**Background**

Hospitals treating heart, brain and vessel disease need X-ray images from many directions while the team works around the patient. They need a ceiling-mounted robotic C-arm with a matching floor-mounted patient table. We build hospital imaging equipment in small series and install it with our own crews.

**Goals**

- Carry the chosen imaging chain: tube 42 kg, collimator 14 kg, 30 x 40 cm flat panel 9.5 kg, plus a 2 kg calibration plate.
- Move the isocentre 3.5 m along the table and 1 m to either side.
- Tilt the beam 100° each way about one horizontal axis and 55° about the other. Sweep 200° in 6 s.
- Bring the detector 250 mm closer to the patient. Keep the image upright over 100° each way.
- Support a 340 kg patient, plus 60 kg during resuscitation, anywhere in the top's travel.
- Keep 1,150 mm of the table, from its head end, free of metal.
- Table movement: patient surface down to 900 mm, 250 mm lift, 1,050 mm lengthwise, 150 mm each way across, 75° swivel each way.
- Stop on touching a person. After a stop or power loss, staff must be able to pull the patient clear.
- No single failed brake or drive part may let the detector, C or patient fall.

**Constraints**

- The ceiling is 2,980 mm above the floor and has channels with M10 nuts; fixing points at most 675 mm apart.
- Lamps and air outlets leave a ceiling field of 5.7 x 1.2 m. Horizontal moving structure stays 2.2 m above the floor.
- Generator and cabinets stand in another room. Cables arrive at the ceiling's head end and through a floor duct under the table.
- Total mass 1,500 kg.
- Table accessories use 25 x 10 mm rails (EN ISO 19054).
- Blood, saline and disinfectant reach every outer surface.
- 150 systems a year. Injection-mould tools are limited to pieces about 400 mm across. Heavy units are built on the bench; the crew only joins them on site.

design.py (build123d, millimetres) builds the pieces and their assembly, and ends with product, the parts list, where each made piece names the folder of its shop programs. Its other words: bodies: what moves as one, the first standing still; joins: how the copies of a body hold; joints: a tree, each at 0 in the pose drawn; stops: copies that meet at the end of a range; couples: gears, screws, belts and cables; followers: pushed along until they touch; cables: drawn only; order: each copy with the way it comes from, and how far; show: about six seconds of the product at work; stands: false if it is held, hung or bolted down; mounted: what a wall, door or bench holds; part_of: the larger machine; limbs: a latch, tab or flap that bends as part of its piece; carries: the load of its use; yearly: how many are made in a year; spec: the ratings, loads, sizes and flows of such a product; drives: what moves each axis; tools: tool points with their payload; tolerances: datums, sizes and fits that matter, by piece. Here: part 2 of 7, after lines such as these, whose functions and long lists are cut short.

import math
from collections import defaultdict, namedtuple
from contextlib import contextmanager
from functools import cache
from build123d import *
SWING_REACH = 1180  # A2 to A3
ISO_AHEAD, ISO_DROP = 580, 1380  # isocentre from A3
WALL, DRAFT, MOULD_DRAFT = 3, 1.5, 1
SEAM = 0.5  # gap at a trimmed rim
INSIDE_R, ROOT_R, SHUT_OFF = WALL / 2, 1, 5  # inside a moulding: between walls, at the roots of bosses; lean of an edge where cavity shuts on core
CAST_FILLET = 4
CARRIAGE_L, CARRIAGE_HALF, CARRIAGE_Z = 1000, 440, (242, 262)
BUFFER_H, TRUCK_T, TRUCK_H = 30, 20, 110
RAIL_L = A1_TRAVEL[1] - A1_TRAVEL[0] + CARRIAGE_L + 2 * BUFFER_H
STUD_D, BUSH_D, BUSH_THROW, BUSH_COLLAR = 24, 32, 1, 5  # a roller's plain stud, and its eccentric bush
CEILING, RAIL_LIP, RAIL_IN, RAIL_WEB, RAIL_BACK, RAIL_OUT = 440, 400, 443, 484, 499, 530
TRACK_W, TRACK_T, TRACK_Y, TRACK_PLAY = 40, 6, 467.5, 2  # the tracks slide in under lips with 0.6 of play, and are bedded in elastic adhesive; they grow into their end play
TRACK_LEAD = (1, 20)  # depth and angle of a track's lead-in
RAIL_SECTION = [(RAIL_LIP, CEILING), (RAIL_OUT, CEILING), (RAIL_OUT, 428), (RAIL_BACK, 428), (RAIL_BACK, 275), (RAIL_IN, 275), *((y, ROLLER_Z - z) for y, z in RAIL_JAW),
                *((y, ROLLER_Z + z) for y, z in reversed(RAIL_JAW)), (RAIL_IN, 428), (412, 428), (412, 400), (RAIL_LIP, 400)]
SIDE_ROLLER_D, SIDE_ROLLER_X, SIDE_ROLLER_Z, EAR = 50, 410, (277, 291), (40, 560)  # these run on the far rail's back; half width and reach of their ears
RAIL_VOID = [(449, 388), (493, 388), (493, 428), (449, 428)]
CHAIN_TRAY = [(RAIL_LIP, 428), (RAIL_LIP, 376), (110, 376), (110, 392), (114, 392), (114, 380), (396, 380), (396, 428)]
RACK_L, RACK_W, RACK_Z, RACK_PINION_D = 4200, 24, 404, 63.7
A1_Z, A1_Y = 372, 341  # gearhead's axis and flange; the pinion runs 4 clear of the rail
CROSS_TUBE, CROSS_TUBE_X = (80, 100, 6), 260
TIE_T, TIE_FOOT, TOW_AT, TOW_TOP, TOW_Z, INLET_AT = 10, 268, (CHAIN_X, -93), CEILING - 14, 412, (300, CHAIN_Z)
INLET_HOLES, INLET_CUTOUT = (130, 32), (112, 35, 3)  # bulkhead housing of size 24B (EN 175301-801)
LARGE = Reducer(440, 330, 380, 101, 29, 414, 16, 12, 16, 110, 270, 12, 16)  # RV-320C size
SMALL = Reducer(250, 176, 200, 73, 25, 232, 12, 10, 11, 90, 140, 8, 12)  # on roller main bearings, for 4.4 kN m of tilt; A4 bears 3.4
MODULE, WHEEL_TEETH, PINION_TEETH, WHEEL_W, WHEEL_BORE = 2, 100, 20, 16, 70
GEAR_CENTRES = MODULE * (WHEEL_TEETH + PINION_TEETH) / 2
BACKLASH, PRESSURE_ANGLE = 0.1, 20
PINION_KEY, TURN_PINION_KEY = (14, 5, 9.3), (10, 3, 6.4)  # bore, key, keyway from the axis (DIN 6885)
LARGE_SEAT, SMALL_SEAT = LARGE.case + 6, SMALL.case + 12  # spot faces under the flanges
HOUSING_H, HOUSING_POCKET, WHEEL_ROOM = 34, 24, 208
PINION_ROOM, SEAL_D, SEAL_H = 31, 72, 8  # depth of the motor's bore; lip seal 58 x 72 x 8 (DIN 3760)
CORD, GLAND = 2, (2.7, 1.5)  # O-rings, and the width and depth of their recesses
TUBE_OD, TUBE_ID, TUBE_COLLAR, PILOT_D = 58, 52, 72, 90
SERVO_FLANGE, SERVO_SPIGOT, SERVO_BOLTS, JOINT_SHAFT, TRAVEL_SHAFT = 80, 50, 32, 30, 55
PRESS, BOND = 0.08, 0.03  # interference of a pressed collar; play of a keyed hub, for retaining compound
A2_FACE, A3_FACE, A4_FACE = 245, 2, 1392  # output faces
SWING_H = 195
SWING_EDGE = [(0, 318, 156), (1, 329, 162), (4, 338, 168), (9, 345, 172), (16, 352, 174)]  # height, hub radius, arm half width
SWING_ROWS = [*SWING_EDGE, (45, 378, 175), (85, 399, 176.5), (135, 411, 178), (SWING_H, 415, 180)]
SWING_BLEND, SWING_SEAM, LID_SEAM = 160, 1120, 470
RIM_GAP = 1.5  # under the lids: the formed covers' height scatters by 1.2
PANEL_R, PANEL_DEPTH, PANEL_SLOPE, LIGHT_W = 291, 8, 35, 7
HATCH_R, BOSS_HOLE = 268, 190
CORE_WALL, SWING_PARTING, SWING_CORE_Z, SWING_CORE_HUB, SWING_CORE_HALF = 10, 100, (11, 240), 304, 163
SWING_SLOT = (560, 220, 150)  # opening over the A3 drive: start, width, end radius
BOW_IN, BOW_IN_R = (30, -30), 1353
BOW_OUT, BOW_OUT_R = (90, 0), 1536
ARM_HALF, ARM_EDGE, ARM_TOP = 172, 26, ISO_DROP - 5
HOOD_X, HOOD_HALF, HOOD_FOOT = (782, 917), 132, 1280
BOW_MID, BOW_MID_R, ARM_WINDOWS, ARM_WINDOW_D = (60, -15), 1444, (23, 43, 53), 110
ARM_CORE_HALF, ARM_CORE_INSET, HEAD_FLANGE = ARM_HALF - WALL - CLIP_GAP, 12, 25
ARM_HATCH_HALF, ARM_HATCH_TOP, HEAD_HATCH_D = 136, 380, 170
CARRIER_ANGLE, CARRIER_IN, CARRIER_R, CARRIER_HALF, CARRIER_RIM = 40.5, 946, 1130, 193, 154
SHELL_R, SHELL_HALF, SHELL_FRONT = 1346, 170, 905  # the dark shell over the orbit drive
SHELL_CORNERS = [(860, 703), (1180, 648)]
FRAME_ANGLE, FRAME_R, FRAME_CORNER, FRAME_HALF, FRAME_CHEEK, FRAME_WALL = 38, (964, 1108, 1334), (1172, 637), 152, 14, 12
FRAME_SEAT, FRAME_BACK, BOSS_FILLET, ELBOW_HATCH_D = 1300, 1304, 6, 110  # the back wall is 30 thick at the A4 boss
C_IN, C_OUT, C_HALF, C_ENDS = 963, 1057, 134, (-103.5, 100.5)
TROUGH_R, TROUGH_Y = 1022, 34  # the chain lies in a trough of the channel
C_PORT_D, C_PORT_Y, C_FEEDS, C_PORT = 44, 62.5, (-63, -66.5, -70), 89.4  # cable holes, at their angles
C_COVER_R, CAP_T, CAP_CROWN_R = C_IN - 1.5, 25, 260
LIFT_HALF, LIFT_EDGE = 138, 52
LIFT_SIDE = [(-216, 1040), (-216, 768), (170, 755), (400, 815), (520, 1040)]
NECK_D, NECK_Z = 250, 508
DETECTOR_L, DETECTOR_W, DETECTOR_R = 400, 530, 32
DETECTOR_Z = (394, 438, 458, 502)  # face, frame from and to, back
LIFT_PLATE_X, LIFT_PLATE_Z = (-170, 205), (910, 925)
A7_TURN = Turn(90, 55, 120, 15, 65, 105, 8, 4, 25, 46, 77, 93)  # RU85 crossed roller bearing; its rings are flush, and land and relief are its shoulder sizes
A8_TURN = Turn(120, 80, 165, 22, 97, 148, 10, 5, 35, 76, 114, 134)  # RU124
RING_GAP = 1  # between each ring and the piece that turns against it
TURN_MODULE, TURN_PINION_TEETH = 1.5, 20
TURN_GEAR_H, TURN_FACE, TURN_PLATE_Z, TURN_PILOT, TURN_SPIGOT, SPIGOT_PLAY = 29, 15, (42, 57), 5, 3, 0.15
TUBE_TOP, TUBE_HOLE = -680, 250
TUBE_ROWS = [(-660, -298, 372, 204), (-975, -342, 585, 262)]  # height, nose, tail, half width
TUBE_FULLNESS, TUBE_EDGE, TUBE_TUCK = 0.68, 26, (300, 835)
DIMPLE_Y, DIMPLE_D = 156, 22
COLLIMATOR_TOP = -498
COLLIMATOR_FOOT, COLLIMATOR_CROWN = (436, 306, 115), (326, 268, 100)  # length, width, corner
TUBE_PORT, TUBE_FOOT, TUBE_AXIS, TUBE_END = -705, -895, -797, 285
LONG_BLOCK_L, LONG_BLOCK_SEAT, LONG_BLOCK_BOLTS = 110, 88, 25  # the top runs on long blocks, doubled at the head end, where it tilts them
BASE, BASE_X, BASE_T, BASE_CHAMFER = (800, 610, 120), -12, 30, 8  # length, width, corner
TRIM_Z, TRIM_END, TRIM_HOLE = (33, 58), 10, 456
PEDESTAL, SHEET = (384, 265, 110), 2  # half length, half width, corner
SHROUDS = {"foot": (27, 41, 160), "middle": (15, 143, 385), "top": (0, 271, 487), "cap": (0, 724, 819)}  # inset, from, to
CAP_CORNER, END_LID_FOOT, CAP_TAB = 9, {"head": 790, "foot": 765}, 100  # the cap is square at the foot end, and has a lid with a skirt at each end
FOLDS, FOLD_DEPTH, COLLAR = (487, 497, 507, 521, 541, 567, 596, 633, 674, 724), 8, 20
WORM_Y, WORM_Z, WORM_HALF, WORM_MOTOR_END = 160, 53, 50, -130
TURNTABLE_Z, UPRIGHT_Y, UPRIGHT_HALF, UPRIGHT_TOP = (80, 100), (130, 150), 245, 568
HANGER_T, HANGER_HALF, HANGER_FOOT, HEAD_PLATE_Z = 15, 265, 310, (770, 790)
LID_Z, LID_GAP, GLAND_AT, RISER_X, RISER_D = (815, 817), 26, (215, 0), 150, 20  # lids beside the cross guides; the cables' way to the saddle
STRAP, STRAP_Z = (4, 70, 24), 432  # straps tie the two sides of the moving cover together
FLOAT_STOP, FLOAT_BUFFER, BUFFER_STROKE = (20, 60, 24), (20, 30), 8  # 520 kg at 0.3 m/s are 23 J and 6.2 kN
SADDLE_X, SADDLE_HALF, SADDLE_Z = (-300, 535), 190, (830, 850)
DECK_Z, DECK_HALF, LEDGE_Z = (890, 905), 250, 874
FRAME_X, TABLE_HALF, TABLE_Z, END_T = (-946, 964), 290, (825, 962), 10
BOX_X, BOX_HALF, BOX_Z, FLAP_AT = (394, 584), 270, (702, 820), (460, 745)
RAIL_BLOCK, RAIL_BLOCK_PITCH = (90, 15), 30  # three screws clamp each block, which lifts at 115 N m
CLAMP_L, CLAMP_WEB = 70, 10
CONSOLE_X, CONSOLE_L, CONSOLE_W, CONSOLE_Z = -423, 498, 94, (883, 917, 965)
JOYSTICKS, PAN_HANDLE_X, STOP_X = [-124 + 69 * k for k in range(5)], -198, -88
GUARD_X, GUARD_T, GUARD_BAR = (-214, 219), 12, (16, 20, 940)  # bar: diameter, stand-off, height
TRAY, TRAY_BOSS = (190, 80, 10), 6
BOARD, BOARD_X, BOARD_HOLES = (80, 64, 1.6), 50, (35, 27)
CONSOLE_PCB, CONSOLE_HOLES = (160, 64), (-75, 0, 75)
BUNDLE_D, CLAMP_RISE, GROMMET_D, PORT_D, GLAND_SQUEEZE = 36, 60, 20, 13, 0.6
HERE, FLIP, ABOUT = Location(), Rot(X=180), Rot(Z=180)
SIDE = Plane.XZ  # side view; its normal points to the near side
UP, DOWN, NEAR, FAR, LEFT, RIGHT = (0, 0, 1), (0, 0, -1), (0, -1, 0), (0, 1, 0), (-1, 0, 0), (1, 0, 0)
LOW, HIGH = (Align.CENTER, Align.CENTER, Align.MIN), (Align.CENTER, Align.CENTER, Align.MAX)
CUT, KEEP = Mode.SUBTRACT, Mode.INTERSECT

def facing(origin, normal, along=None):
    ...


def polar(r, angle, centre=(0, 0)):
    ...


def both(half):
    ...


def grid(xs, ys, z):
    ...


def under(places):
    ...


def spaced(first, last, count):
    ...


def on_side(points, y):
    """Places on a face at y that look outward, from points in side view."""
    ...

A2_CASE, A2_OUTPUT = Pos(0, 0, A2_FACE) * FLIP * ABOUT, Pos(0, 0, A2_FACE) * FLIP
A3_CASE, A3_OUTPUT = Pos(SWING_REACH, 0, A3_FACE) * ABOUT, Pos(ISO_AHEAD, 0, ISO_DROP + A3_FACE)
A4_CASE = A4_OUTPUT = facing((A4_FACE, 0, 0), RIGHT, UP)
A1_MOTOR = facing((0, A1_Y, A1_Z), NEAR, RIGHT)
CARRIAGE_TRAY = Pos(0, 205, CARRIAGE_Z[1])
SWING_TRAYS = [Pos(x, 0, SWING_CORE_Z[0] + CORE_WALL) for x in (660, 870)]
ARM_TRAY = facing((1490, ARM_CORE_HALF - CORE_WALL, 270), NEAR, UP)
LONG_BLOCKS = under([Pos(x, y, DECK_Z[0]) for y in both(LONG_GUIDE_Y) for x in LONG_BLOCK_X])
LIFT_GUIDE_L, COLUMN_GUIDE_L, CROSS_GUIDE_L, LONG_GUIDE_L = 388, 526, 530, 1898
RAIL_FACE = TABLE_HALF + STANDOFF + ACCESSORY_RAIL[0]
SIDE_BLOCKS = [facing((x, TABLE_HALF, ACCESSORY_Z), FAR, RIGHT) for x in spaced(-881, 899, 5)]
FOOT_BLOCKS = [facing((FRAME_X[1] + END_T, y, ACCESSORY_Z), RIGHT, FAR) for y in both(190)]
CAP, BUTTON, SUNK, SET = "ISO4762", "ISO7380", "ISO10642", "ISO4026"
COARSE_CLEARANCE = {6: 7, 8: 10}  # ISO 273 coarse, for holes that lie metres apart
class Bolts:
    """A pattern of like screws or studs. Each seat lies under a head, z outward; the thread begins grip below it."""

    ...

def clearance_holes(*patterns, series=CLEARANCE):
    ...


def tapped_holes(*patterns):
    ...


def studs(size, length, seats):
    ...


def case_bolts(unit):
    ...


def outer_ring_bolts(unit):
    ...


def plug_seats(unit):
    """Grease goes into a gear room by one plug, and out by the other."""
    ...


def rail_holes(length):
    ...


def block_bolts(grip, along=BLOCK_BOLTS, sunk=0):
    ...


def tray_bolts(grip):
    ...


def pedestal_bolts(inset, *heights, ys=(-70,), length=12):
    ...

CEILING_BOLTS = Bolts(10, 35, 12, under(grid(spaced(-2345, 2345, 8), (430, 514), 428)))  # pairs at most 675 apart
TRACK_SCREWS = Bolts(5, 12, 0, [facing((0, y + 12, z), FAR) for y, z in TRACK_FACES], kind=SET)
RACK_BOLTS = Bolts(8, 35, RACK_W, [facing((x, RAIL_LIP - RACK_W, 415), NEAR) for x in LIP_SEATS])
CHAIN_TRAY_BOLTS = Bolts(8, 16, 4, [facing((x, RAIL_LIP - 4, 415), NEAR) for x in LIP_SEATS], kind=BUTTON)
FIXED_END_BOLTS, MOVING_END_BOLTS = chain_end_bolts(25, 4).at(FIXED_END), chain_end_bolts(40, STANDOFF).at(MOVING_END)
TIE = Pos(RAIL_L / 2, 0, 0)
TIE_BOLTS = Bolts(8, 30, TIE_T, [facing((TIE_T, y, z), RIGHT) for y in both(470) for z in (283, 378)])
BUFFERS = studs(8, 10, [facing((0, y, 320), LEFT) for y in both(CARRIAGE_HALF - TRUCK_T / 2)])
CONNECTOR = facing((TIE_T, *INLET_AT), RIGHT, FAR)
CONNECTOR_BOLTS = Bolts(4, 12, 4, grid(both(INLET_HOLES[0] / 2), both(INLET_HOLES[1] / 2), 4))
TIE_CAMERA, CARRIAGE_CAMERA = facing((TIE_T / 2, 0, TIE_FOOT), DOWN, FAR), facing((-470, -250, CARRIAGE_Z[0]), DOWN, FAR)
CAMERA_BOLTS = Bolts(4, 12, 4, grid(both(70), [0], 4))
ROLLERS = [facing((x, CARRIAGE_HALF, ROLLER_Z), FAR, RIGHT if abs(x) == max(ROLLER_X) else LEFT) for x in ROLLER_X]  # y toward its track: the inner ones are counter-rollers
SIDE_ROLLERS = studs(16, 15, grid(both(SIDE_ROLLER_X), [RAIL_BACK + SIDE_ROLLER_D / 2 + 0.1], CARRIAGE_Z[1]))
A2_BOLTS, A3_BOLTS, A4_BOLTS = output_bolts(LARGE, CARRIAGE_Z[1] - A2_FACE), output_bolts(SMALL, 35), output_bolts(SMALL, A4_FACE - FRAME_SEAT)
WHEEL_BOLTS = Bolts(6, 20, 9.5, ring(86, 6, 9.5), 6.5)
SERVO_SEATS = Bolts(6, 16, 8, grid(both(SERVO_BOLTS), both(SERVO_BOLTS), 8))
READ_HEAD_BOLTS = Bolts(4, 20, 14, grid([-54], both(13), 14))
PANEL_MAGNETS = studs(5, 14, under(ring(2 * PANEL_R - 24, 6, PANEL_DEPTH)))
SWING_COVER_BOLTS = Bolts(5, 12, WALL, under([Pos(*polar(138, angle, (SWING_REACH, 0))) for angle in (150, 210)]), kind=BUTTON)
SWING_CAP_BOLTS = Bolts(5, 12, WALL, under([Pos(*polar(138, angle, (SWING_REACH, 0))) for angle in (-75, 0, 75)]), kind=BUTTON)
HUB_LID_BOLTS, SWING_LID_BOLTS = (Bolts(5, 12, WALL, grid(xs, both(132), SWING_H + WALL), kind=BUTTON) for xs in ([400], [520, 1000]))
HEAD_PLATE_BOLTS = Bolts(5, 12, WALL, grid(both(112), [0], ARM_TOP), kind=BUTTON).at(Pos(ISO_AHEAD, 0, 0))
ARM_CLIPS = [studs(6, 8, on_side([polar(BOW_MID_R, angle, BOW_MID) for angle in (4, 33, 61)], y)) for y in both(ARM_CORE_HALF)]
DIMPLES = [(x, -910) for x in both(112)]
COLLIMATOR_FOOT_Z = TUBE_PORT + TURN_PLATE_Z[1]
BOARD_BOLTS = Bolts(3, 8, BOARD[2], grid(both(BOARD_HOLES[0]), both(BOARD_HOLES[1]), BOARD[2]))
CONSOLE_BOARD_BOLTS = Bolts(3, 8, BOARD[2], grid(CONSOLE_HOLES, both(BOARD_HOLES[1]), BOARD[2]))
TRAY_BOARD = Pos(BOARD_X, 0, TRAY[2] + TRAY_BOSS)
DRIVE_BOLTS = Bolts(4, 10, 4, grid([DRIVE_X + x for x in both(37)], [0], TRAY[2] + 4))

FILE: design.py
SHROUD_BOLTS = {"foot": pedestal_bolts(27, 90), "middle": pedestal_bolts(15, 200, 340), "top": pedestal_bolts(0, STRAP_Z, ys=[-20], length=8), "cap": pedestal_bolts(0, 780, ys=(-85, -20))}
STRAP_BOLTS = [Bolts(5, 8, SHEET, [seat], kind=BUTTON) for seat in SHROUD_BOLTS["top"].seats]  # into the other side's strap, and into its own
DOG_BOLTS = Bolts(8, 25, 11, under(grid(both(11), [0], -11)), 9)
CROSS_STOP_BOLTS, LONG_STOP_BOLTS = (Bolts(8, length, 16, grid([0], both(19), 16), 8) for length in (25, 30))
FLOAT_BUFFER_STUD = studs(6, 8, [facing((FLOAT_STOP[0] / 2, 0, 12.5), RIGHT)])
TABLE_CONNECTOR = Pos(212, 0, TURNTABLE_Z[1]) * Rot(Z=90)
BOX_SPACERS = studs(5, 8, under(grid([450], both(165), SADDLE_Z[0])))
BOX_BOLTS = Bolts(5, 12, WALL, under(grid([450], both(165), BOX_Z[0])), kind=BUTTON)
LONG_GUIDE_BOLTS = Bolts(6, 25, 15, under(grid(rail_holes(LONG_GUIDE_L), [0], -15)), kind=SUNK)
SADDLE_BOLTS = block_bolts(12, LONG_BLOCK_BOLTS, 8).at(*LONG_BLOCKS)  # sunk, since the cross pinion passes under them
DECK_BOLTS = Bolts(8, 30, DECK_Z[0] - LEDGE_Z, under(grid(spaced(-891, 909, 16), [238], LEDGE_Z)))
TOP_BOLTS = Bolts(8, 60, 45, grid((-880, -700, 240), both(115), TABLE_Z[1] - 12), 12)
END_BOLTS = Bolts(6, 25, END_T, [facing((FRAME_X[1] + END_T, 276, z), RIGHT) for z in (831, 956)], kind=BUTTON)
RAIL_BLOCK_BOLTS = Bolts(8, 40, RAIL_FACE - TABLE_HALF, grid((-RAIL_BLOCK_PITCH, 0, RAIL_BLOCK_PITCH), [0], RAIL_FACE - TABLE_HALF), kind=SUNK)
SIDE_RAIL_BOLTS, FOOT_RAIL_BOLTS = RAIL_BLOCK_BOLTS.at(*SIDE_BLOCKS), RAIL_BLOCK_BOLTS.at(*FOOT_BLOCKS)
CLAMP_BOLTS = Bolts(5, 20, CLAMP_WEB - 0.2, [facing((x, -0.2, 0), FAR) for x in both(20)], kind=SUNK)
CLAMP_SCREW = Bolts(6, 12, 0, under([Pos(0, 5, -24.5)]), kind=SET)
CONSOLE_BOLTS = Bolts(4, 20, 8, under(grid(both(CONSOLE_L / 2 - 9), (-22, 22 - CONSOLE_W), CONSOLE_Z[1] - 8)), 26)
STICK_SEATS = grid([PAN_HANDLE_X, *JOYSTICKS], [-CONSOLE_W / 2], CONSOLE_Z[2])
STOP_SEAT = facing((STOP_X, -CONSOLE_W, CONSOLE_Z[0] + 18), NEAR, RIGHT)
GUARDS = [facing((x - GUARD_T / 2, -CONSOLE_W, 0), RIGHT, FAR) for x in GUARD_X]
GUARD_BOLTS = Bolts(4, 16, 8, [facing((-8, z, GUARD_T / 2), LEFT) for z in (924, 957)], 25)
BAR_BOLTS = Bolts(5, 25, GUARD_T, [facing((x + way * GUARD_T / 2, -CONSOLE_W - GUARD_BAR[1], GUARD_BAR[2]), (way, 0, 0)) for x, way in zip(GUARD_X, (-1, 1))], kind=BUTTON)
PIVOT_BOLT, PIVOT_HOLE = Bolts(8, 30, 17, [Pos(0, 0, 16)], 10), Bolts(8, 30, 15, [Pos(0, 0, 15)])  # a disc spring lies under the head
VESA_BOLTS = Bolts(4, 16, 8, under(grid(both(37.5), both(37.5), -8)))  # VESA 75

# Earth studs, cable clamps and grommets, in the frame of the piece that carries them
INNER_CHEEK, ARM_WALL_Y, SWING_FLOOR = FRAME_HALF - FRAME_CHEEK, ARM_CORE_HALF - CORE_WALL, SWING_CORE_Z[0] + CORE_WALL
EARTH = {piece: studs(5, 8, [seat]) for piece, seat in {
    "End tie": facing((0, 215, 400), LEFT), "Carriage plate": Pos(-130, 205, CARRIAGE_Z[1]), "Swing arm core": Pos(765, -80, SWING_FLOOR),
    "Hanging arm core": facing((1550, ARM_WALL_Y, 140), NEAR), "Carrier frame": facing((1130, -INNER_CHEEK, 235), FAR), "Lift plate": Pos(155, -62, LIFT_PLATE_Z[0]) * FLIP,
    "C profile": Rot(Y=65) * facing((C_IN - BOND, 0, 0), LEFT), "X-ray tube": Pos(160, 78, TUBE_FOOT + 12),
    "Detector frame": Pos(0, -130, DETECTOR_Z[2]), "Turntable": Pos(110, 112, TURNTABLE_Z[1]), "Column head": Pos(40, 120, HEAD_PLATE_Z[0]) * FLIP, "Deck": Pos(915, 20, DECK_Z[0]) * FLIP}.items()}
PANEL_STUD, SHROUD_STUD = Pos(215, -100, 2), facing((150, SHEET - PEDESTAL[1], 430), FAR)  # welded on
BONDING_PIN = facing((PEDESTAL[0], -145, SHROUDS["top"][1] + 15), RIGHT)
ARM_CLAMP_ANGLES, BUNDLE_Y = (58, 28), 85


def round_clamp(r, angle, y, centre=(0, 0)):
    x, z = polar(r, angle, centre)
    return facing((x, y, z), FAR, Vector(UP).rotate(Axis.Y, -angle))


SWING_CLAMPS = studs(6, 8, grid((690, 940), [BUNDLE_Y], SWING_FLOOR))
ARM_CLAMPS = studs(6, 8, [round_clamp(BOW_MID_R, angle, -ARM_WALL_Y, BOW_MID) for angle in ARM_CLAMP_ANGLES])
CARRIER_CLAMPS = studs(6, 8, [round_clamp(1280, 17, -INNER_CHEEK), round_clamp(1165, -24, -INNER_CHEEK)])
CAMERA_PORT, SADDLE_PORT, GLAND_PORT = Pos(-470, -150, CARRIAGE_Z[1]), Pos(450, 20, SADDLE_Z[1]), Pos(*GLAND_AT, HEAD_PLATE_Z[1])
COLLIMATOR_PORT, CONSOLE_PORT, SLEW_PORT = Pos(-133, 0, COLLIMATOR_FOOT_Z), facing((190, 0, CONSOLE_Z[0] + 14), FAR), (WORM_MOTOR_END - 22, WORM_Y)
C_PORTS = [Rot(Y=-angle) * facing((r, C_PORT_Y, 0), way) for angles, r, way in (((*C_FEEDS[:2], C_PORT), C_IN, LEFT), (C_FEEDS, TROUGH_R, RIGHT)) for angle in angles]

# ================================================================ Features


def disc(d, z0, z1, at=(0, 0), mode=Mode.ADD):
    with Locations((*at, z0)):
        Cylinder(d / 2, z1 - z0, align=LOW, mode=mode)


def block(x, y, z, mode=Mode.ADD):
    with Locations((min(x), min(y), min(z))):
        Box(abs(x[1] - x[0]), abs(y[1] - y[0]), abs(z[1] - z[0]), align=Align.MIN, mode=mode)


def bore(place, d, depth, lead_in=0):
    with Locations(place):
        Cylinder(d / 2, depth, align=HIGH, mode=CUT)
        if lead_in:
            Cone(d / 2, d / 2 + lead_in, lead_in, align=HIGH, mode=CUT)


def outline(points, radius=0):
    with BuildSketch() as sketch:
        clockwise = sum(a[0] * b[1] - a[1] * b[0] for a, b in zip(points, [*points[1:], points[0]])) < 0
        Polygon(*(points[::-1] if clockwise else points), align=None)
        if radius:
            fillet(sketch.vertices(), radius)
    return sketch.sketch


def panel(x, y, radius=0):
    return outline([(x[0], y[0]), (x[1], y[0]), (x[1], y[1]), (x[0], y[1])], radius)


def slab(sketch, z0, z1, plane=Plane.XY, mode=Mode.ADD):
    extrude(plane.offset(z0) * sketch, z1 - z0, plane.z_dir, mode=mode)


def turned(profile, mode=Mode.ADD):
    """Revolves a profile of radii and heights about z."""
    revolve(SIDE * outline(profile), Axis.Z, mode=mode)


def teeth(module, count):
    """An involute spur gear's outline, with a tooth on the x axis."""
    pitch, alpha = module * count / 2, math.radians(PRESSURE_ANGLE)
    base, tip, root = pitch * math.cos(alpha), pitch + module, pitch - 1.25 * module
    involute = lambda r: math.tan(a := math.acos(min(base / r, 1))) - a
    half = lambda r: math.degrees((math.pi * module / 2 - BACKLASH) / (2 * pitch) + involute(pitch) - involute(r))
    start, edges = max(base, root), []
    for angle in (360 * k / count for k in range(count)):
        for side in (-1, 1):
            edges.append(Edge.make_three_point_arc(*(polar(r, angle + side * half(r)) for r in (start, (start + tip) / 2, tip))))
            if start > root:
                edges.append(Edge.make_line(*(polar(r, angle + side * half(start)) for r in (root, start))))
        edges.append(Edge.make_three_point_arc(*(polar(tip, angle + side * half(tip)) for side in (-1, 0, 1))))
        edges.append(Edge.make_line(polar(root, angle + half(start)), polar(root, angle + 360 / count - half(start))))
    return Face(Wire(edges))


def sector(r0, r1, angle):
    """A ring from -angle to +angle."""
    with BuildSketch() as ring:
        with BuildLine():
            inner, outer = (CenterArc((0, 0), r, -angle, 2 * angle) for r in (r0, r1))
            Line(inner @ 0, outer @ 0)
            Line(inner @ 1, outer @ 1)
        make_face()
    return ring.sketch


def drafted(sketch, plane, depth, draft=DRAFT):
    return Solid.extrude_taper(plane * sketch.face(), plane.z_dir * depth, draft)


def pan(sketch, plane, depth, edge, wall=0, draft=DRAFT):
    """A drafted body that stands on the plane, its far edge rounded; with wall, the room inside it."""
    with BuildPart() as body:
        with BuildSketch(plane):
            add(sketch)
            if wall:
                offset(amount=-wall)
        extrude(amount=depth - wall, taper=draft)
        fillet(body.faces().sort_by(Axis(plane.origin, plane.z_dir))[-1].edges(), edge - wall)
    return body.part


def shell(body):
    """Adds a formed cover: the body, less its room."""
    add(body(0))
    add(body(WALL), mode=CUT)


def far_half(near):
    with BuildPart() as half:
        add(near)
        mirror(about=SIDE, mode=Mode.REPLACE)
    return half.part


# ================================================================ Skin


def keyhole(hub, half, blend):
    """The swing arm in plan: a round hub, blended into an arm with a round end."""
    with BuildSketch() as plan:
        Circle(hub)
        with Locations((SWING_REACH / 2, 0)):
            SlotCenterToCenter(SWING_REACH, 2 * half)
        fillet(plan.vertices().filter_by_position(Axis.X, 1, hub - 1), blend)
    return plan.sketch


@cache
def swing_body(wall=0):
    plans = []
    for k, (z, hub, half) in enumerate(SWING_ROWS):
        (z0, hub0, half0), (z1, hub1, half1) = SWING_ROWS[max(k - 1, 0)], SWING_ROWS[min(k + 1, len(SWING_ROWS) - 1)]
        lean, hub_lean = math.atan2(half1 - half0, z1 - z0) if k else math.pi / 2, math.atan2(hub1 - hub0, z1 - z0)
        rise = wall * math.sin(lean) if z < SWING_H else 0
        hub_in = (wall - rise * math.sin(hub_lean)) / math.cos(hub_lean) if k else 0
        plans.append(Pos(Z=z + rise) * keyhole(hub - hub_in, half - wall * math.cos(lean), SWING_BLEND + wall).face())
    with BuildPart() as body:
        loft(plans[:len(SWING_EDGE)])
        loft(plans[len(SWING_EDGE) - 1:])
        run = PANEL_DEPTH / math.tan(math.radians(PANEL_SLOPE))
        mouth, floor = PANEL_R + 3 + run + wall * math.tan(math.radians(PANEL_SLOPE / 2)), PANEL_DEPTH + wall
        with Locations((0, 0, wall)):
            Cone(mouth, mouth - run, PANEL_DEPTH, align=LOW, mode=CUT)
        rims = body.edges().filter_by(GeomType.CIRCLE).filter_by(lambda edge: PANEL_R < edge.radius < PANEL_R + 10)
        fillet(rims.filter_by_position(Axis.Z, floor - 1, floor + 1), 8 + wall)
        fillet(body.edges().filter_by(GeomType.CIRCLE).filter_by(lambda edge: abs(edge.radius - mouth) < 0.01), 12 - wall)
    return body.part


@cache
def bow(inset, half, edge, top=ARM_TOP + 40, back=0):
    """The near half of the hanging arm's shape, drawn in by inset; back lets it out behind."""
    with BuildPart() as body:
        lean, outer, inner = 200 * math.tan(math.radians(DRAFT)), BOW_OUT_R - inset + back, BOW_IN_R + inset
        with Locations(SIDE * Pos(*BOW_OUT) * Rot(Z=180)):
            Cone(outer, outer - lean, 200, align=LOW)
        with Locations(SIDE * Pos(*BOW_IN) * Rot(Z=180)):
            Cone(inner, inner + lean, 200, align=LOW, mode=CUT)
        with BuildSketch(Plane.XY.offset(-300)):
            with Locations((ISO_AHEAD + 1000, 0)):
                SlotCenterToCenter(2000, 2 * half)
        extrude(amount=top + 300, mode=KEEP)
        with BuildSketch(Plane.YZ):
            with Locations((0, 1000)):
                SlotCenterToCenter(2000, 2 * half, rotation=90)
        extrude(amount=2000, mode=KEEP)
        if edge:
            fillet([e for face in body.faces().filter_by(GeomType.CONE) for e in face.edges() if (e @ 0.5).Y < -1 and (e @ 0.5).Z < top - 1], edge)
    return body.part


def arm_body(wall=0):
    return bow(wall, ARM_HALF - wall, ARM_EDGE - wall, ARM_TOP + 40 - wall)


@cache
def carrier_body(wall=0):
    with BuildSketch() as side:
        add(sector(CARRIER_IN, CARRIER_R, CARRIER_ANGLE))
        fillet(side.vertices(), 20)
    return pan(side.sketch, SIDE.offset(CARRIER_RIM), CARRIER_HALF - CARRIER_RIM, 16, wall, 3)


@cache
def shell_body(wall=0):
    (x0, z0), (x1, z1) = SHELL_CORNERS
    with BuildSketch() as side:
        with BuildLine():
            Polyline((x1, z1), (x0, z0), (x0, -z0), (x1, -z1))
            ThreePointArc((x1, -z1), (SHELL_R, 0), (x1, z1))
        make_face()
        fillet(side.vertices().group_by(Axis.X)[-1], 90)
        fillet(side.vertices().group_by(Axis.X)[0], 30)
    return pan(side.sketch, SIDE, SHELL_HALF, 18, wall)


@cache
def lift_body(wall=0):
    """The near half of the lift housing and its neck; it lies on the inside of the C."""
    with BuildSketch() as side:
        Polygon(*LIFT_SIDE, align=None)
        fillet(side.vertices().filter_by_position(Axis.Y, 0, 900), 110)
        fillet(side.vertices().group_by(Axis.Y)[-1], 60)
    with BuildPart() as body:
        add(pan(side.sketch, SIDE, LIFT_HALF, LIFT_EDGE, wall))
        with BuildSketch(SIDE):
            Circle(C_COVER_R - wall)
        extrude(amount=LIFT_HALF + 5, taper=1.2, mode=KEEP)
        back = max(body.faces().filter_by(GeomType.CONE), key=lambda face: face.area)
        fillet([e for e in back.edges() if (e @ 0.5).Y < -1], 6 - wall)
        with Locations((0, 0, NECK_Z - 30)):
            Cone(NECK_D / 2 - 20 - wall, NECK_D / 2 - wall, 20, align=LOW)
        disc(NECK_D - 2 * wall, NECK_Z - 10, 880)
        block(both(600), (-200, 0), (0, 1000), KEEP)
        fillet([e for e in body.edges() if abs(math.hypot((e @ 0.5).X, (e @ 0.5).Y) - NECK_D / 2 + wall) < 0.01 and (e @ 0.5).Y < -1 and (e @ 0.5).Z > 700 and e.geom_type != GeomType.LINE], 24 + wall)
    return body.part


@cache
def tube_body(wall=0):
    """The near half of the tube cover: it flares toward the C, then tucks in to the C's width."""
    with BuildPart() as body:
        for z, nose, tail, half in TUBE_ROWS:
            middle, side = (nose + tail) / 2, wall - half
            with BuildSketch(Plane.XY.offset(z)):
                with BuildLine():
                    ends = nose + 1.05 * wall, tail - 1.05 * wall
                    for x, lean in zip(ends, (4, -4)):
                        Bezier((x, 0), (x + lean, TUBE_FULLNESS * side), (middle + TUBE_FULLNESS * (x - middle), side), (middle, side))
                    Line(*((x, 0) for x in ends))
                make_face()
        loft(ruled=True)
        add(drafted(panel(both(700), (-1200, TUBE_TOP - wall)), SIDE, 280), mode=KEEP)
        fillet([e for e in body.faces().sort_by(Axis.Z)[-1].edges() if (e @ 0.5).Y < -1], TUBE_EDGE - wall)
        with BuildSketch(Plane.YZ) as tuck:
            with BuildLine():
                Polyline((20, -C_COVER_R - 0.5), (8 - C_HALF, 3.3 - C_COVER_R), (-TUBE_TUCK[0], -TUBE_TUCK[1]), (-TUBE_TUCK[0], -600), (20, -600), close=True)
            make_face()
            fillet(tuck.vertices().filter_by_position(Axis.X, -C_HALF, 0), 20)
            if wall:
                offset(amount=-wall, kind=Kind.INTERSECTION)
        revolve(axis=Axis.Y, mode=KEEP)
        block(both(700), (-300, -0.2), (-1000, 0), KEEP)
        belly = [e for face in body.faces() if face.geom_type in (GeomType.CONE, GeomType.TORUS) for e in face.edges()]
        fillet([e for e in belly if e.geom_type != GeomType.CIRCLE and (e @ 0.5).Y < -1], 10 - wall)
        with Locations(*on_side(DIMPLES, wall - DIMPLE_Y)):
            Cone(DIMPLE_D / 2 + wall, DIMPLE_D / 2 + wall + 5, 80, align=LOW, mode=CUT)
        rims = [e for face in body.faces().filter_by(GeomType.CONE) if face.area < 5000 for e in face.edges() if e.length > 2 * DIMPLE_D]
        fillet([e for e in rims if e.geom_type == GeomType.CIRCLE], 3 + wall)
        fillet([e for e in rims if e.geom_type != GeomType.CIRCLE], 4.5 - wall)
    return body.part


@cache
def collimator_body(wall=0):
    with BuildPart() as body:
        for z, (length, width, corner) in ((COLLIMATOR_FOOT_Z, COLLIMATOR_FOOT), (COLLIMATOR_TOP - wall, COLLIMATOR_CROWN)):
            inset = 2 * wall if z == COLLIMATOR_FOOT_Z else 1.5 * wall
            with BuildSketch(Plane.XY.offset(z)):
                RectangleRounded(length - inset, width - 2 * wall, corner - wall)
        loft(ruled=True)
        fillet(body.faces().sort_by(Axis.Z)[-1].edges(), 9 - wall)
    return body.part


def detector_plan(inset=0):
    return panel(both(DETECTOR_L / 2 - inset), both(DETECTOR_W / 2 - inset), DETECTOR_R - inset)


def window_plan(halves, grow=0):
    return panel(*(both(half + grow) for half in halves), 6 + grow)


@cache
def detector_body(wall=0):
    """Face and back of the detector housing are the same pan."""
    return pan(detector_plan(), Plane.XY, DETECTOR_Z[3] - DETECTOR_Z[2], 14, wall, 3)


@cache
def trim_body(wall=0):
    length, width, corner = BASE
    plan = panel([BASE_X + x for x in both(length / 2 - 12)], both(width / 2 - 12), corner - 12)
    with BuildPart() as body:
        with BuildSketch(Plane.XY.offset(TRIM_Z[0])):
            add(plan)
            if wall:
                offset(amount=-wall * math.sqrt(2))
        extrude(amount=TRIM_Z[1] - TRIM_Z[0] - wall, taper=45)
    return body.part


@cache
def box_body(wall=0):
    return pan(panel(BOX_X, both(BOX_HALF), 30), Plane((0, 0, BOX_Z[1]), RIGHT, DOWN), BOX_Z[1] - BOX_Z[0], 24, wall, 2)


def pedestal_plan(inset):
    length, width, corner = PEDESTAL
    return panel(both(length - inset), both(width - inset), corner - inset)


def cap_plan(inset):
    length, width, _ = PEDESTAL
    with BuildSketch() as plan:
        add(pedestal_plan(inset))
        add(panel((0, length - inset), both(width - inset), CAP_CORNER - inset))
    return plan.sketch


def tier_plan(tier, inset=0):
    return (cap_plan if tier == "cap" else pedestal_plan)(SHROUDS[tier][0] + inset)


@cache
def end_lid_body(end, wall=0):
    foot = END_LID_FOOT[end] + SEAM
    return pan(cap_plan(0), Plane.XY.offset(foot), LID_Z[0] + WALL - foot, 5, wall, 3)


@cache
def bellows_body(wall=0):
    """The folds' profile runs round the pedestal; r is measured from the centres of its corners."""
    length, width, corner = PEDESTAL
    collar, low, high = corner - SHEET - 0.1, FOLDS[0] - COLLAR - 12, FOLDS[-1] + COLLAR + 12
    folds = [point for z0, z1 in zip(FOLDS, FOLDS[1:]) for point in ((min(collar, corner - min(FOLD_DEPTH, (z1 - z0) / 5)), z0), (corner, (z0 + z1) / 2))]
    with BuildSketch() as profile:
        add(outline([(-30, low), (collar, low), (collar, FOLDS[0] + 1), *folds[1:], (corner - FOLD_DEPTH, FOLDS[-1] - 3), (collar, FOLDS[-1] + 12), (collar, high), (-30, high)], 5.5))
        if wall:
            offset(amount=-wall)
        add(panel((0, corner + 1), (low, high)), mode=KEEP)
    x, y = length - corner, width - corner
    with BuildPart() as body:
        revolve(Plane((x, y, 0), RIGHT, NEAR) * profile.sketch, Axis((x, y, 0), UP), 90)
        extrude(Plane((x, y, 0), RIGHT, NEAR) * profile.sketch, y, NEAR)
        extrude(Plane((x, y, 0), FAR, RIGHT) * profile.sketch, x, LEFT)
        block((0, x), (0, y), (low + wall, high - wall))
        mirror(about=Plane.XZ)
        mirror(about=Plane.YZ)
    return body.part


# ================================================================ Made pieces: ceiling


@cache
def make_ceiling_rail():
    with BuildPart() as rail:
        slab(outline(RAIL_SECTION), *both(RAIL_L / 2), Plane.YZ)
        slab(outline(RAIL_VOID), *both(RAIL_L / 2), Plane.YZ, CUT)
        clearance_holes(CEILING_BOLTS)
        tapped_holes(RACK_BOLTS, TRACK_SCREWS, FIXED_END_BOLTS.at(ABOUT), TIE_BOLTS.at(TIE, ABOUT * TIE))
    return rail.part

@cache
def make_track():
    depth, angle = TRACK_LEAD
    x, z = (RAIL_L - TRACK_PLAY) / 2, TRACK_T / 2
    lead = x - depth / math.tan(math.radians(angle))
    end = [(lead, -z), (x, depth - z), (x, z - depth), (lead, z)]
    with BuildPart() as track:
        slab(outline(end + [(-x, -z) for x, z in end]), *both(TRACK_W / 2), SIDE)
    return track.part


@cache
def make_chain_tray():
    with BuildPart() as tray:
        slab(outline(CHAIN_TRAY), *both(RACK_L / 2 + 400), Plane.YZ)
        clearance_holes(CHAIN_TRAY_BOLTS, FIXED_END_BOLTS.at(ABOUT), series=COARSE_CLEARANCE)
    return tray.part


@cache
def make_end_tie():
    length, width, corner = INLET_CUTOUT
    with BuildPart() as tie:
        slab(panel(both(RAIL_OUT), (TIE_FOOT, CEILING), 8), 0, TIE_T, Plane.YZ)
        slab(Pos(INLET_AT) * panel(both(length / 2), both(width / 2), corner), 0, TIE_T, Plane.YZ, CUT)
        clearance_holes(TIE_BOLTS)
        tapped_holes(BUFFERS, CONNECTOR_BOLTS.at(CONNECTOR), CAMERA_BOLTS.at(TIE_CAMERA), EARTH["End tie"])
    return tie.part


def output_seat(unit, bolts, frame):
    """What a link needs on a reducer's output: cable bore, bolt circle and dowel hole."""
    bore(frame * Pos(Z=10), TUBE_OD, bolts.grip + 20)
    clearance_holes(bolts.at(frame))
    bore(frame * Pos(unit.out_pcd / 2, 0, 0), 10, 14, 0.5)


@cache
def make_carriage_plate():
    with BuildPart() as plate:
        slab(panel(both(CARRIAGE_L / 2), both(CARRIAGE_HALF), 8), *CARRIAGE_Z)
        for way in (-1, 1):
            slab(panel([way * SIDE_ROLLER_X + x for x in both(EAR[0])], (CARRIAGE_HALF - 50, EAR[1]), 20), *CARRIAGE_Z)
            slab(panel((way * 330, way * 430), both(330), 40), *CARRIAGE_Z, mode=CUT)
        bore(A2_OUTPUT * Pos(Z=A2_FACE - CARRIAGE_Z[0]), LARGE.output + 0.06, A2_FACE - CARRIAGE_Z[0], 1)
        output_seat(LARGE, A2_BOLTS, A2_OUTPUT)
        clearance_holes(tray_bolts(20).at(CARRIAGE_TRAY))
        tapped_holes(CAMERA_BOLTS.at(CARRIAGE_CAMERA), SIDE_ROLLERS, EARTH["Carriage plate"])
        bore(CAMERA_PORT, GROMMET_D, 20)
    return plate.part


def bush_seats(rollers):
    for seat in rollers:
        bore(seat * Pos(Z=-TRUCK_T) * FLIP, BUSH_D, TRUCK_T, 0.5)


@cache
def make_truck_bar():
    with BuildPart() as bar:
        block(both(CARRIAGE_L / 2), (CARRIAGE_HALF - TRUCK_T, CARRIAGE_HALF), (CARRIAGE_Z[1], CARRIAGE_Z[1] + TRUCK_H))
        bore(facing((0, CARRIAGE_HALF, A1_Z), FAR), RACK_PINION_D + 8, TRUCK_T)  # lets the pinion pass
        bush_seats(ROLLERS)
    return bar.part


@cache
def make_cross_tube():
    width, height, wall = CROSS_TUBE
    with BuildPart() as tube:
        with BuildSketch(SIDE):
            RectangleRounded(width, height, 2 * wall)
            RectangleRounded(width - 2 * wall, height - 2 * wall, wall, mode=CUT)
        extrude(amount=CARRIAGE_HALF - TRUCK_T, both=True)
        bore(Pos(0, 0, height / 2), 6.6, wall)  # vent for welding
    return tube.part


def servo_seat(frame, depth):
    bore(frame, SERVO_SPIGOT + 0.04, depth, 0.5)
    tapped_holes(SERVO_SEATS.at(frame))


@cache
def make_travel_bracket():
    with BuildPart() as bracket:
        slab(outline([(-90, CARRIAGE_Z[1]), (90, CARRIAGE_Z[1]), (48, A1_Z + 46), (-48, A1_Z + 46)], 4), -A1_Y - 20, -A1_Y, SIDE)
        servo_seat(A1_MOTOR, 20)
    return bracket.part


@cache
def make_tow_arm():
    """Takes the moving end of the energy chain."""
    with BuildPart() as arm:
        slab(panel(both(50), (CARRIAGE_Z[1], TOW_TOP), 4), -5, 5, SIDE)
        tapped_holes(MOVING_END_BOLTS.seen_from(Pos(*TOW_AT)))
    return arm.part


# ================================================================ Made pieces: rotary joints


@cache
def make_wheel():
    with BuildPart() as wheel:
        extrude(teeth(MODULE, WHEEL_TEETH), WHEEL_W, UP)
        bore(Pos(Z=WHEEL_W), WHEEL_BORE + 0.04, WHEEL_W, 0.5)
        bore(FLIP, WHEEL_BORE + 0.04, 1, 0.5)
        clearance_holes(WHEEL_BOLTS)
    return wheel.part


def pinion(module, count, width, hole, key, key_to):
    with BuildPart() as gear:
        extrude(teeth(module, count), width, UP)
        bore(Pos(Z=width), hole, width, 0.5)
        block((0, key_to), both(key / 2), (0, width), CUT)  # keyway, DIN 6885
    return gear.part


@cache
def make_pinion():
    return pinion(MODULE, PINION_TEETH, WHEEL_W + 2, *PINION_KEY)


@cache
def make_turn_pinion():
    return pinion(TURN_MODULE, TURN_PINION_TEETH, TURN_FACE + 2, *TURN_PINION_KEY)


def gear_bore(unit):
    """Clears the heads of the inner ring's screws."""
    return unit.inner_pcd + 15


def gear_spigot(unit):
    return gear_bore(unit) + 10


def turn_gear(unit):
    """Its recess centres the bearing's outer ring, and its spigot centres it on the piece below."""
    with BuildPart() as gear:
        disc(gear_spigot(unit) - SPIGOT_PLAY, -TURN_SPIGOT, 0)
        disc(unit.outer, 0, TURN_GEAR_H - TURN_FACE)
        extrude(Pos(Z=TURN_GEAR_H - TURN_FACE) * teeth(TURN_MODULE, unit.teeth), TURN_FACE, UP)
        disc(gear_bore(unit), -TURN_SPIGOT, TURN_GEAR_H, mode=CUT)
        bore(Pos(Z=TURN_GEAR_H), unit.outer + 0.04, TURN_GEAR_H - ring_foot(unit), 0.5)
        bore(Pos(Z=ring_foot(unit)), unit.relief, RING_GAP)
        clearance_holes(Bolts(5, 0, 35.5, outer_ring_bolts(unit).seats))
    return gear.part


def ring_foot(unit):
    """The lower face of both the bearing's rings."""
    return TURN_PLATE_Z[0] - RING_GAP - unit.width


def gear_seat(unit, base):
    bore(base, gear_spigot(unit), TURN_SPIGOT + 1, 0.5)
    tapped_holes(outer_ring_bolts(unit).at(base))


@cache
def make_turn_gear():
    return turn_gear(A7_TURN)


@cache
def make_collimator_gear():
    return turn_gear(A8_TURN)


def case_seat(unit):
    """The bore that takes the spigot on a reducer's back."""
    return unit.output + 32


def gear_housing(unit):
    back, top = unit.length, unit.length + HOUSING_H
    with BuildPart() as housing:
        with BuildSketch(Plane.XY.offset(back)) as plan:
            Circle(unit.case / 2 + 5)
            if unit is SMALL:
                with Locations((GEAR_CENTRES, 0)):
                    RectangleRounded(96, 92, 12)
                fillet([v for v in plan.vertices() if abs(math.hypot(v.X, v.Y) - unit.case / 2 - 5) < 0.1 and v.X > 0 and v.Y], 12)
        extrude(amount=HOUSING_H)
        disc(WHEEL_ROOM, back, back + HOUSING_POCKET, mode=CUT)
        if unit is LARGE:
            bore(Pos(Z=back) * FLIP, case_seat(unit), 3.5)
        disc(TUBE_OD + 4, back, top, mode=CUT)
        bore(Pos(Z=top), SEAL_D, SEAL_H, 0.5)
        servo_seat(Pos(GEAR_CENTRES, 0, top), PINION_ROOM)
        for face, spigot in ((Pos(Z=back) * FLIP, case_seat(unit)), (Pos(GEAR_CENTRES, 0, top), SERVO_SPIGOT)):
            bore(face, spigot + 2 * GLAND[0], GLAND[1])
        clearance_holes(case_bolts(unit))
        tapped_holes(READ_HEAD_BOLTS.at(Pos(Z=top)), plug_seats(unit))
    return housing.part


@cache
def make_large_gear_housing():
    return gear_housing(LARGE)


@cache
def make_small_gear_housing():
    return gear_housing(SMALL)


def centre_tube(unit):
    """Guards the cables in the reducer's bore, and brings the output's angle to the encoder."""
    inner, outer, collar, end = TUBE_ID / 2, TUBE_OD / 2, (TUBE_COLLAR + PRESS) / 2, unit.length + HOUSING_H + 14
    with BuildPart() as tube:
        turned([(inner + 1, 5), (collar, 5), (collar, 16), (collar - 1, 17), (outer, 17), (outer, end - 0.5), (outer - 0.5, end), (inner + 1, end), (inner, end - 1), (inner, 6)])
    return tube.part


@cache
def make_long_centre_tube():
    return centre_tube(LARGE)


@cache
def make_short_centre_tube():
    return centre_tube(SMALL)


@cache
def make_drive_tray():
    """Heat spreader under a servo drive, with bosses for the node board."""
    length, width, height = TRAY
    with BuildPart() as tray:
        slab(panel(both(length / 2), both(width / 2), 6), 0, height)
        with Locations(*grid([BOARD_X + x for x in both(BOARD_HOLES[0])], both(BOARD_HOLES[1]), height)):
            Cylinder(3.5, TRAY_BOSS, align=LOW)
        tapped_holes(BOARD_BOLTS.at(TRAY_BOARD), DRIVE_BOLTS, tray_bolts(10))
    return tray.part


def circuit_board(size, bolts):
    with BuildPart() as board:
        slab(panel(both(size[0] / 2), both(size[1] / 2), 2), 0, BOARD[2])
        with Locations(*bolts.seats):
            Cylinder(1.6, BOARD[2], align=HIGH, mode=CUT)
    return board.part


@cache
def make_node_board():
    return circuit_board(BOARD, BOARD_BOLTS)


@cache
def make_guard_board():
    return circuit_board(BOARD, BOARD_BOLTS)


@cache
def make_console_board():
    return circuit_board(CONSOLE_PCB, CONSOLE_BOARD_BOLTS)


# ================================================================ Made pieces: swing arm


def cone(r, z0, z1, at=(0, 0), mode=Mode.ADD):
    """A round form with casting draft, r at z0 and narrower toward z1."""
    with Locations(facing((*at, z0), UP if z1 > z0 else DOWN)):
        Cone(r, r - abs(z1 - z0) * math.tan(math.radians(DRAFT)), abs(z1 - z0), align=LOW, mode=mode)


def parted(sketch, z0, z1, mode=Mode.ADD):
    """A form of the swing arm's casting, drafted both ways from its parting."""
    plane = Plane.XY.offset(SWING_PARTING)
    add([drafted(sketch, plane, z1 - SWING_PARTING), drafted(sketch, Plane(plane.origin, RIGHT, DOWN), SWING_PARTING - z0)], mode=mode)


@cache
def swing_core_body():
    with BuildPart() as body:
        parted(keyhole(SWING_CORE_HUB, SWING_CORE_HALF, 100), SWING_CORE_Z[0], SWING_H)
        cone(SWING_CORE_HUB - 4, SWING_H, SWING_CORE_Z[1])
        cone(150, SWING_CORE_Z[0], WALL, (SWING_REACH, 0))
    return body.part


@cache
def swing_core_room():
    """The sand core, with its prints through the hatch, the two reducer seats and the opening over the A3 drive."""
    start, width, radius = SWING_SLOT
    floor, deck = SWING_CORE_Z[0] + CORE_WALL, A2_FACE - LARGE.flange - 3
    with BuildSketch() as slot:
        with Locations(((start + SWING_REACH) / 2, 0)):
            SlotOverall(SWING_REACH - start, width)
        with Locations((SWING_REACH, 0)):
            Circle(radius)
    with BuildPart() as room:
        parted(keyhole(SWING_CORE_HUB - 12, SWING_CORE_HALF - CORE_WALL, 112), floor, SWING_H - CORE_WALL)
        cone(SMALL.case / 2 + 4, floor, A3_FACE + SMALL.flange + 3, (SWING_REACH, 0), CUT)
        fillet(room.edges().group_by(Axis.Z)[0] + room.edges().group_by(Axis.Z)[-1], CAST_FILLET)
        cone(SWING_CORE_HUB - 17, SWING_H - 2 * CORE_WALL, deck)
        fillet(room.edges().group_by(Axis.Z)[-1], CAST_FILLET)
        with PolarLocations(0, 6, 30):
            add(drafted(outline([(232, -5), (300, -5), (300, 5), (232, 5)], 4), Plane((0, 0, deck), RIGHT, DOWN), 55), mode=CUT)  # ribs under the deck
        cone(HATCH_R, 40, -30)
        cone(LARGE.spigot / 2 - 3, 200, SWING_CORE_Z[1] + 40)
        cone(SMALL.spigot / 2 - 3, 40, -30, (SWING_REACH, 0))
        add(drafted(slot.sketch, Plane.XY.offset(SWING_H - 15), 55))
    return room.part


@cache
def make_swing_arm_core():
    with BuildPart() as core:
        add(swing_core_body())
        add(swing_core_room(), mode=CUT)
        for unit, frame, seat in ((LARGE, A2_CASE, LARGE_SEAT), (SMALL, A3_CASE, SMALL_SEAT)):
            bore(frame * Pos(Z=unit.flange + 3), seat, 3)
            bore(frame * Pos(Z=unit.flange), unit.spigot + 0.06, 40)
            tapped_holes(case_bolts(unit).at(frame))
        tapped_holes(PANEL_MAGNETS, SWING_COVER_BOLTS, SWING_CAP_BOLTS, HUB_LID_BOLTS, SWING_LID_BOLTS, SWING_CLAMPS, EARTH["Swing arm core"])
        clearance_holes(tray_bolts(CORE_WALL).at(*SWING_TRAYS))
    return core.part


def swing_cover(x0, x1, bolts):
    with BuildPart() as cover:
        shell(swing_body)
        block((x0, x1), both(500), (0, SWING_H - RIM_GAP), KEEP)
        disc(2 * HATCH_R, 0, 20, mode=CUT)
        disc(BOSS_HOLE, 0, 20, (SWING_REACH, 0), CUT)
        clearance_holes(bolts, Bolts(5, 0, WALL, PANEL_MAGNETS.seats))
    return cover.part


@cache
def make_swing_arm_cover():
    return swing_cover(-500, SWING_SEAM - SEAM, SWING_COVER_BOLTS)


@cache
def make_swing_arm_end_cap():
    return swing_cover(SWING_SEAM + SEAM, 1500, SWING_CAP_BOLTS)


def swing_lid(x0, x1, bolts):
    with BuildPart() as lid:
        slab(keyhole(*SWING_ROWS[-1][1:], SWING_BLEND), SWING_H, SWING_H + WALL)
        block((x0, x1), both(500), (SWING_H, SWING_H + WALL), KEEP)
        disc(2 * SWING_CORE_HUB, SWING_H, SWING_H + WALL, mode=CUT)
        clearance_holes(bolts)
    return lid.part


@cache
def make_hub_lid():
    return swing_lid(-500, LID_SEAM - SEAM, HUB_LID_BOLTS)


@cache
def make_swing_arm_lid():  # comes off for the A3 drive and both nodes
    return swing_lid(LID_SEAM + SEAM, 1500, SWING_LID_BOLTS)


@cache
def make_round_panel():
    with BuildPart() as lid:
        disc(2 * (PANEL_R - LIGHT_W - 1), 0, 2)
    return lid.part


# ================================================================ Made pieces: hanging arm


def whole(half):
    with BuildPart() as body:
        add(half)
        mirror(about=SIDE)
    return body.part


@cache
def arm_core_body():
    with BuildPart() as half:
        add(bow(ARM_CORE_INSET, ARM_CORE_HALF, 14, ARM_TOP + 20))
        add(drafted(panel((0, 2000), (-200, ARM_TOP - WALL)), SIDE, 200, 1.2), mode=KEEP)
    return whole(half.part)


@cache
def arm_core_room():
    """The sand core, with its prints through the side windows, the hatch under the head and the hatch behind the A4 drive."""
    head = ARM_TOP - WALL - HEAD_FLANGE
    with BuildPart() as hatch:
        add(bow(120, ARM_HATCH_HALF, 0, 600, 165))
        add(drafted(panel((1300, 1800), (-200, ARM_HATCH_TOP)), SIDE, 150), mode=KEEP)
    with BuildPart() as room:
        add(bow(ARM_CORE_INSET + CORE_WALL, ARM_CORE_HALF - CORE_WALL, 6, ARM_TOP + 20))
        block((0, 2000), both(200), (-200, head), KEEP)
        fillet([e for e in room.faces().sort_by(Axis.Z)[-1].edges() if (e @ 0.5).Y < -1], CAST_FILLET)
        add(hatch.part)
        with Locations(*on_side([polar(BOW_MID_R, angle, BOW_MID) for angle in ARM_WINDOWS], -100)):
            Cone(ARM_WINDOW_D / 2 + 1, ARM_WINDOW_D / 2 - 2, 95, align=LOW)
        mirror(about=SIDE)
        with Locations(A4_CASE):
            disc(SMALL.case + 8, -30, SMALL.flange + 3, mode=CUT)
        for axis, d, z0, z1 in ((A4_CASE * FLIP, SMALL.spigot - 6, -40, 60), (Pos(ISO_AHEAD, 0, head) * FLIP, HEAD_HATCH_D, 20, 230)):
            with Locations(axis):
                disc(d, z0, z1)
                with Locations((0, 0, z1)):
                    Cone(d / 2, 0, 5, align=LOW)
    return room.part


@cache
def make_hanging_arm_core():
    with BuildPart() as core:
        add(arm_core_body())
        with Locations(A3_OUTPUT):
            disc(SMALL.output, -14, 0)
            disc(PILOT_D - 0.06, 0, 4)
        add(arm_core_room(), mode=CUT)
        output_seat(SMALL, A3_BOLTS, A3_OUTPUT)
        bore(A4_CASE * Pos(Z=SMALL.flange + 3), SMALL_SEAT, 3)
        bore(A4_CASE * Pos(Z=SMALL.flange), SMALL.spigot + 0.06, 45)
        tapped_holes(case_bolts(SMALL).at(A4_CASE, A4_CASE * Pos(Z=-12)), HEAD_PLATE_BOLTS, *ARM_CLIPS, ARM_CLAMPS, EARTH["Hanging arm core"])
        clearance_holes(tray_bolts(CORE_WALL).at(ARM_TRAY))
    return core.part


def boss_opening():
    """Where the A4 boss passes from the arm's covers into the drive shell."""
    with BuildPart() as opening:
        block((A4_FACE - 80, A4_FACE + 40), both(BOSS_HOLE / 2), both(BOSS_HOLE / 2))
    return opening.part


@cache
def make_arm_cover_near():
    with BuildPart() as cover:
        shell(arm_body)
        block((0, 2000), (-200, -SEAM), (-200, ARM_TOP), KEEP)
        add(boss_opening(), mode=CUT)
    return cover.part


@cache
def make_arm_cover_far():
    return far_half(make_arm_cover_near())


@cache
def make_head_plate():
    half = ARM_HALF - WALL - 1
    with BuildPart() as plate:
        with BuildSketch(Plane.XY.offset(ARM_TOP - WALL)) as plan:
            with Locations((ISO_AHEAD + 200, 0)):
                SlotCenterToCenter(400, 2 * half)
            add(panel((0, 758), both(200)), mode=KEEP)
            fillet(plan.vertices().group_by(Axis.X)[-1], 62)
        extrude(amount=WALL)
        disc(BOSS_HOLE, 0, ARM_TOP, (ISO_AHEAD, 0), CUT)
        clearance_holes(HEAD_PLATE_BOLTS)
    return plate.part


@cache
def hood_body(wall=0):
    foot, height = Plane.XY.offset(HOOD_FOOT), ARM_TOP - HOOD_FOOT
    front = HOOD_X[0] - height * math.tan(math.radians(SHUT_OFF))
    with BuildPart() as body:
        add(pan(panel((HOOD_X[0] - 50, HOOD_X[1]), both(HOOD_HALF), 25), foot, height, 10, wall))
        add(drafted(panel((front - wall, 1000), both(200)), foot, height, SHUT_OFF), mode=KEEP)
    return body.part


def arm_back():
    """The back of the hanging arm's covers, with room for a bond line."""
    lean = 200 * math.tan(math.radians(DRAFT))
    with BuildPart() as back:
        with Locations(*(Location(SIDE) * Pos(*BOW_OUT) * turn for turn in (HERE, FLIP))):
            Cone(BOW_OUT_R + 0.1, BOW_OUT_R + 0.1 - lean, 200, align=LOW)
    return back.part


@cache
def make_head_hood():
    with BuildPart() as hood:
        shell(hood_body)
        add(arm_back(), mode=CUT)
    return hood.part


# ================================================================ Made pieces: carrier


def frame_outline(inset=0):
    inner, rim, back = FRAME_R
    x, z = FRAME_CORNER
    with BuildSketch() as side:
        with BuildLine():
            for way in (-1, 1):
                Polyline(polar(inner, way * FRAME_ANGLE), polar(rim, way * FRAME_ANGLE), (x, way * z))
            ThreePointArc((x, -z), (back, 0), (x, z))
            CenterArc((0, 0), inner, -FRAME_ANGLE, 2 * FRAME_ANGLE)
        make_face()
        fillet([v for v in side.vertices() if abs(v.X - x) < 1], 78)
        fillet([v for v in side.vertices() if abs(math.hypot(v.X, v.Y) - rim) < 1], 16)
        if inset:
            offset(amount=-inset, kind=Kind.INTERSECTION)
            add(panel((0, FRAME_BACK), both(800)), mode=KEEP)
    return side.sketch


@cache
def carrier_frame_body(stock=0):
    """With so much stock on each cheek."""
    with BuildPart() as body:
        add(whole(drafted(frame_outline(), SIDE, FRAME_HALF + stock, 1.2)))
        with Locations(A4_OUTPUT):
            disc(SMALL.output, -70, 0)
        fillet([e for e in body.edges() if abs(math.hypot((e @ 0.5).Y, (e @ 0.5).Z) - SMALL.output / 2) < 0.01 and FRAME_BACK < (e @ 0.5).X < FRAME_R[2]], BOSS_FILLET)
    return body.part


@cache
def carrier_frame_room():
    """The sand core, with its print along the open side."""
    with BuildPart() as room:
        add(drafted(frame_outline(FRAME_WALL), SIDE, FRAME_HALF - FRAME_CHEEK, 1.2))
        fillet([e for e in room.edges().group_by(Axis.Y)[0] if math.hypot((e @ 0.5).X, (e @ 0.5).Z) > C_OUT + 30], 3)
        add(drafted(sector(900, C_OUT + 8, FRAME_ANGLE + 3), SIDE, FRAME_HALF - FRAME_CHEEK, 1.2))
        mirror(about=SIDE)
        bore(A4_OUTPUT, SMALL.output + 8, A4_FACE - FRAME_SEAT)
        with Locations(A4_OUTPUT * Pos(Z=FRAME_SEAT - A4_FACE)):
            Cone(54, 51, 68, align=LOW)
    return room.part
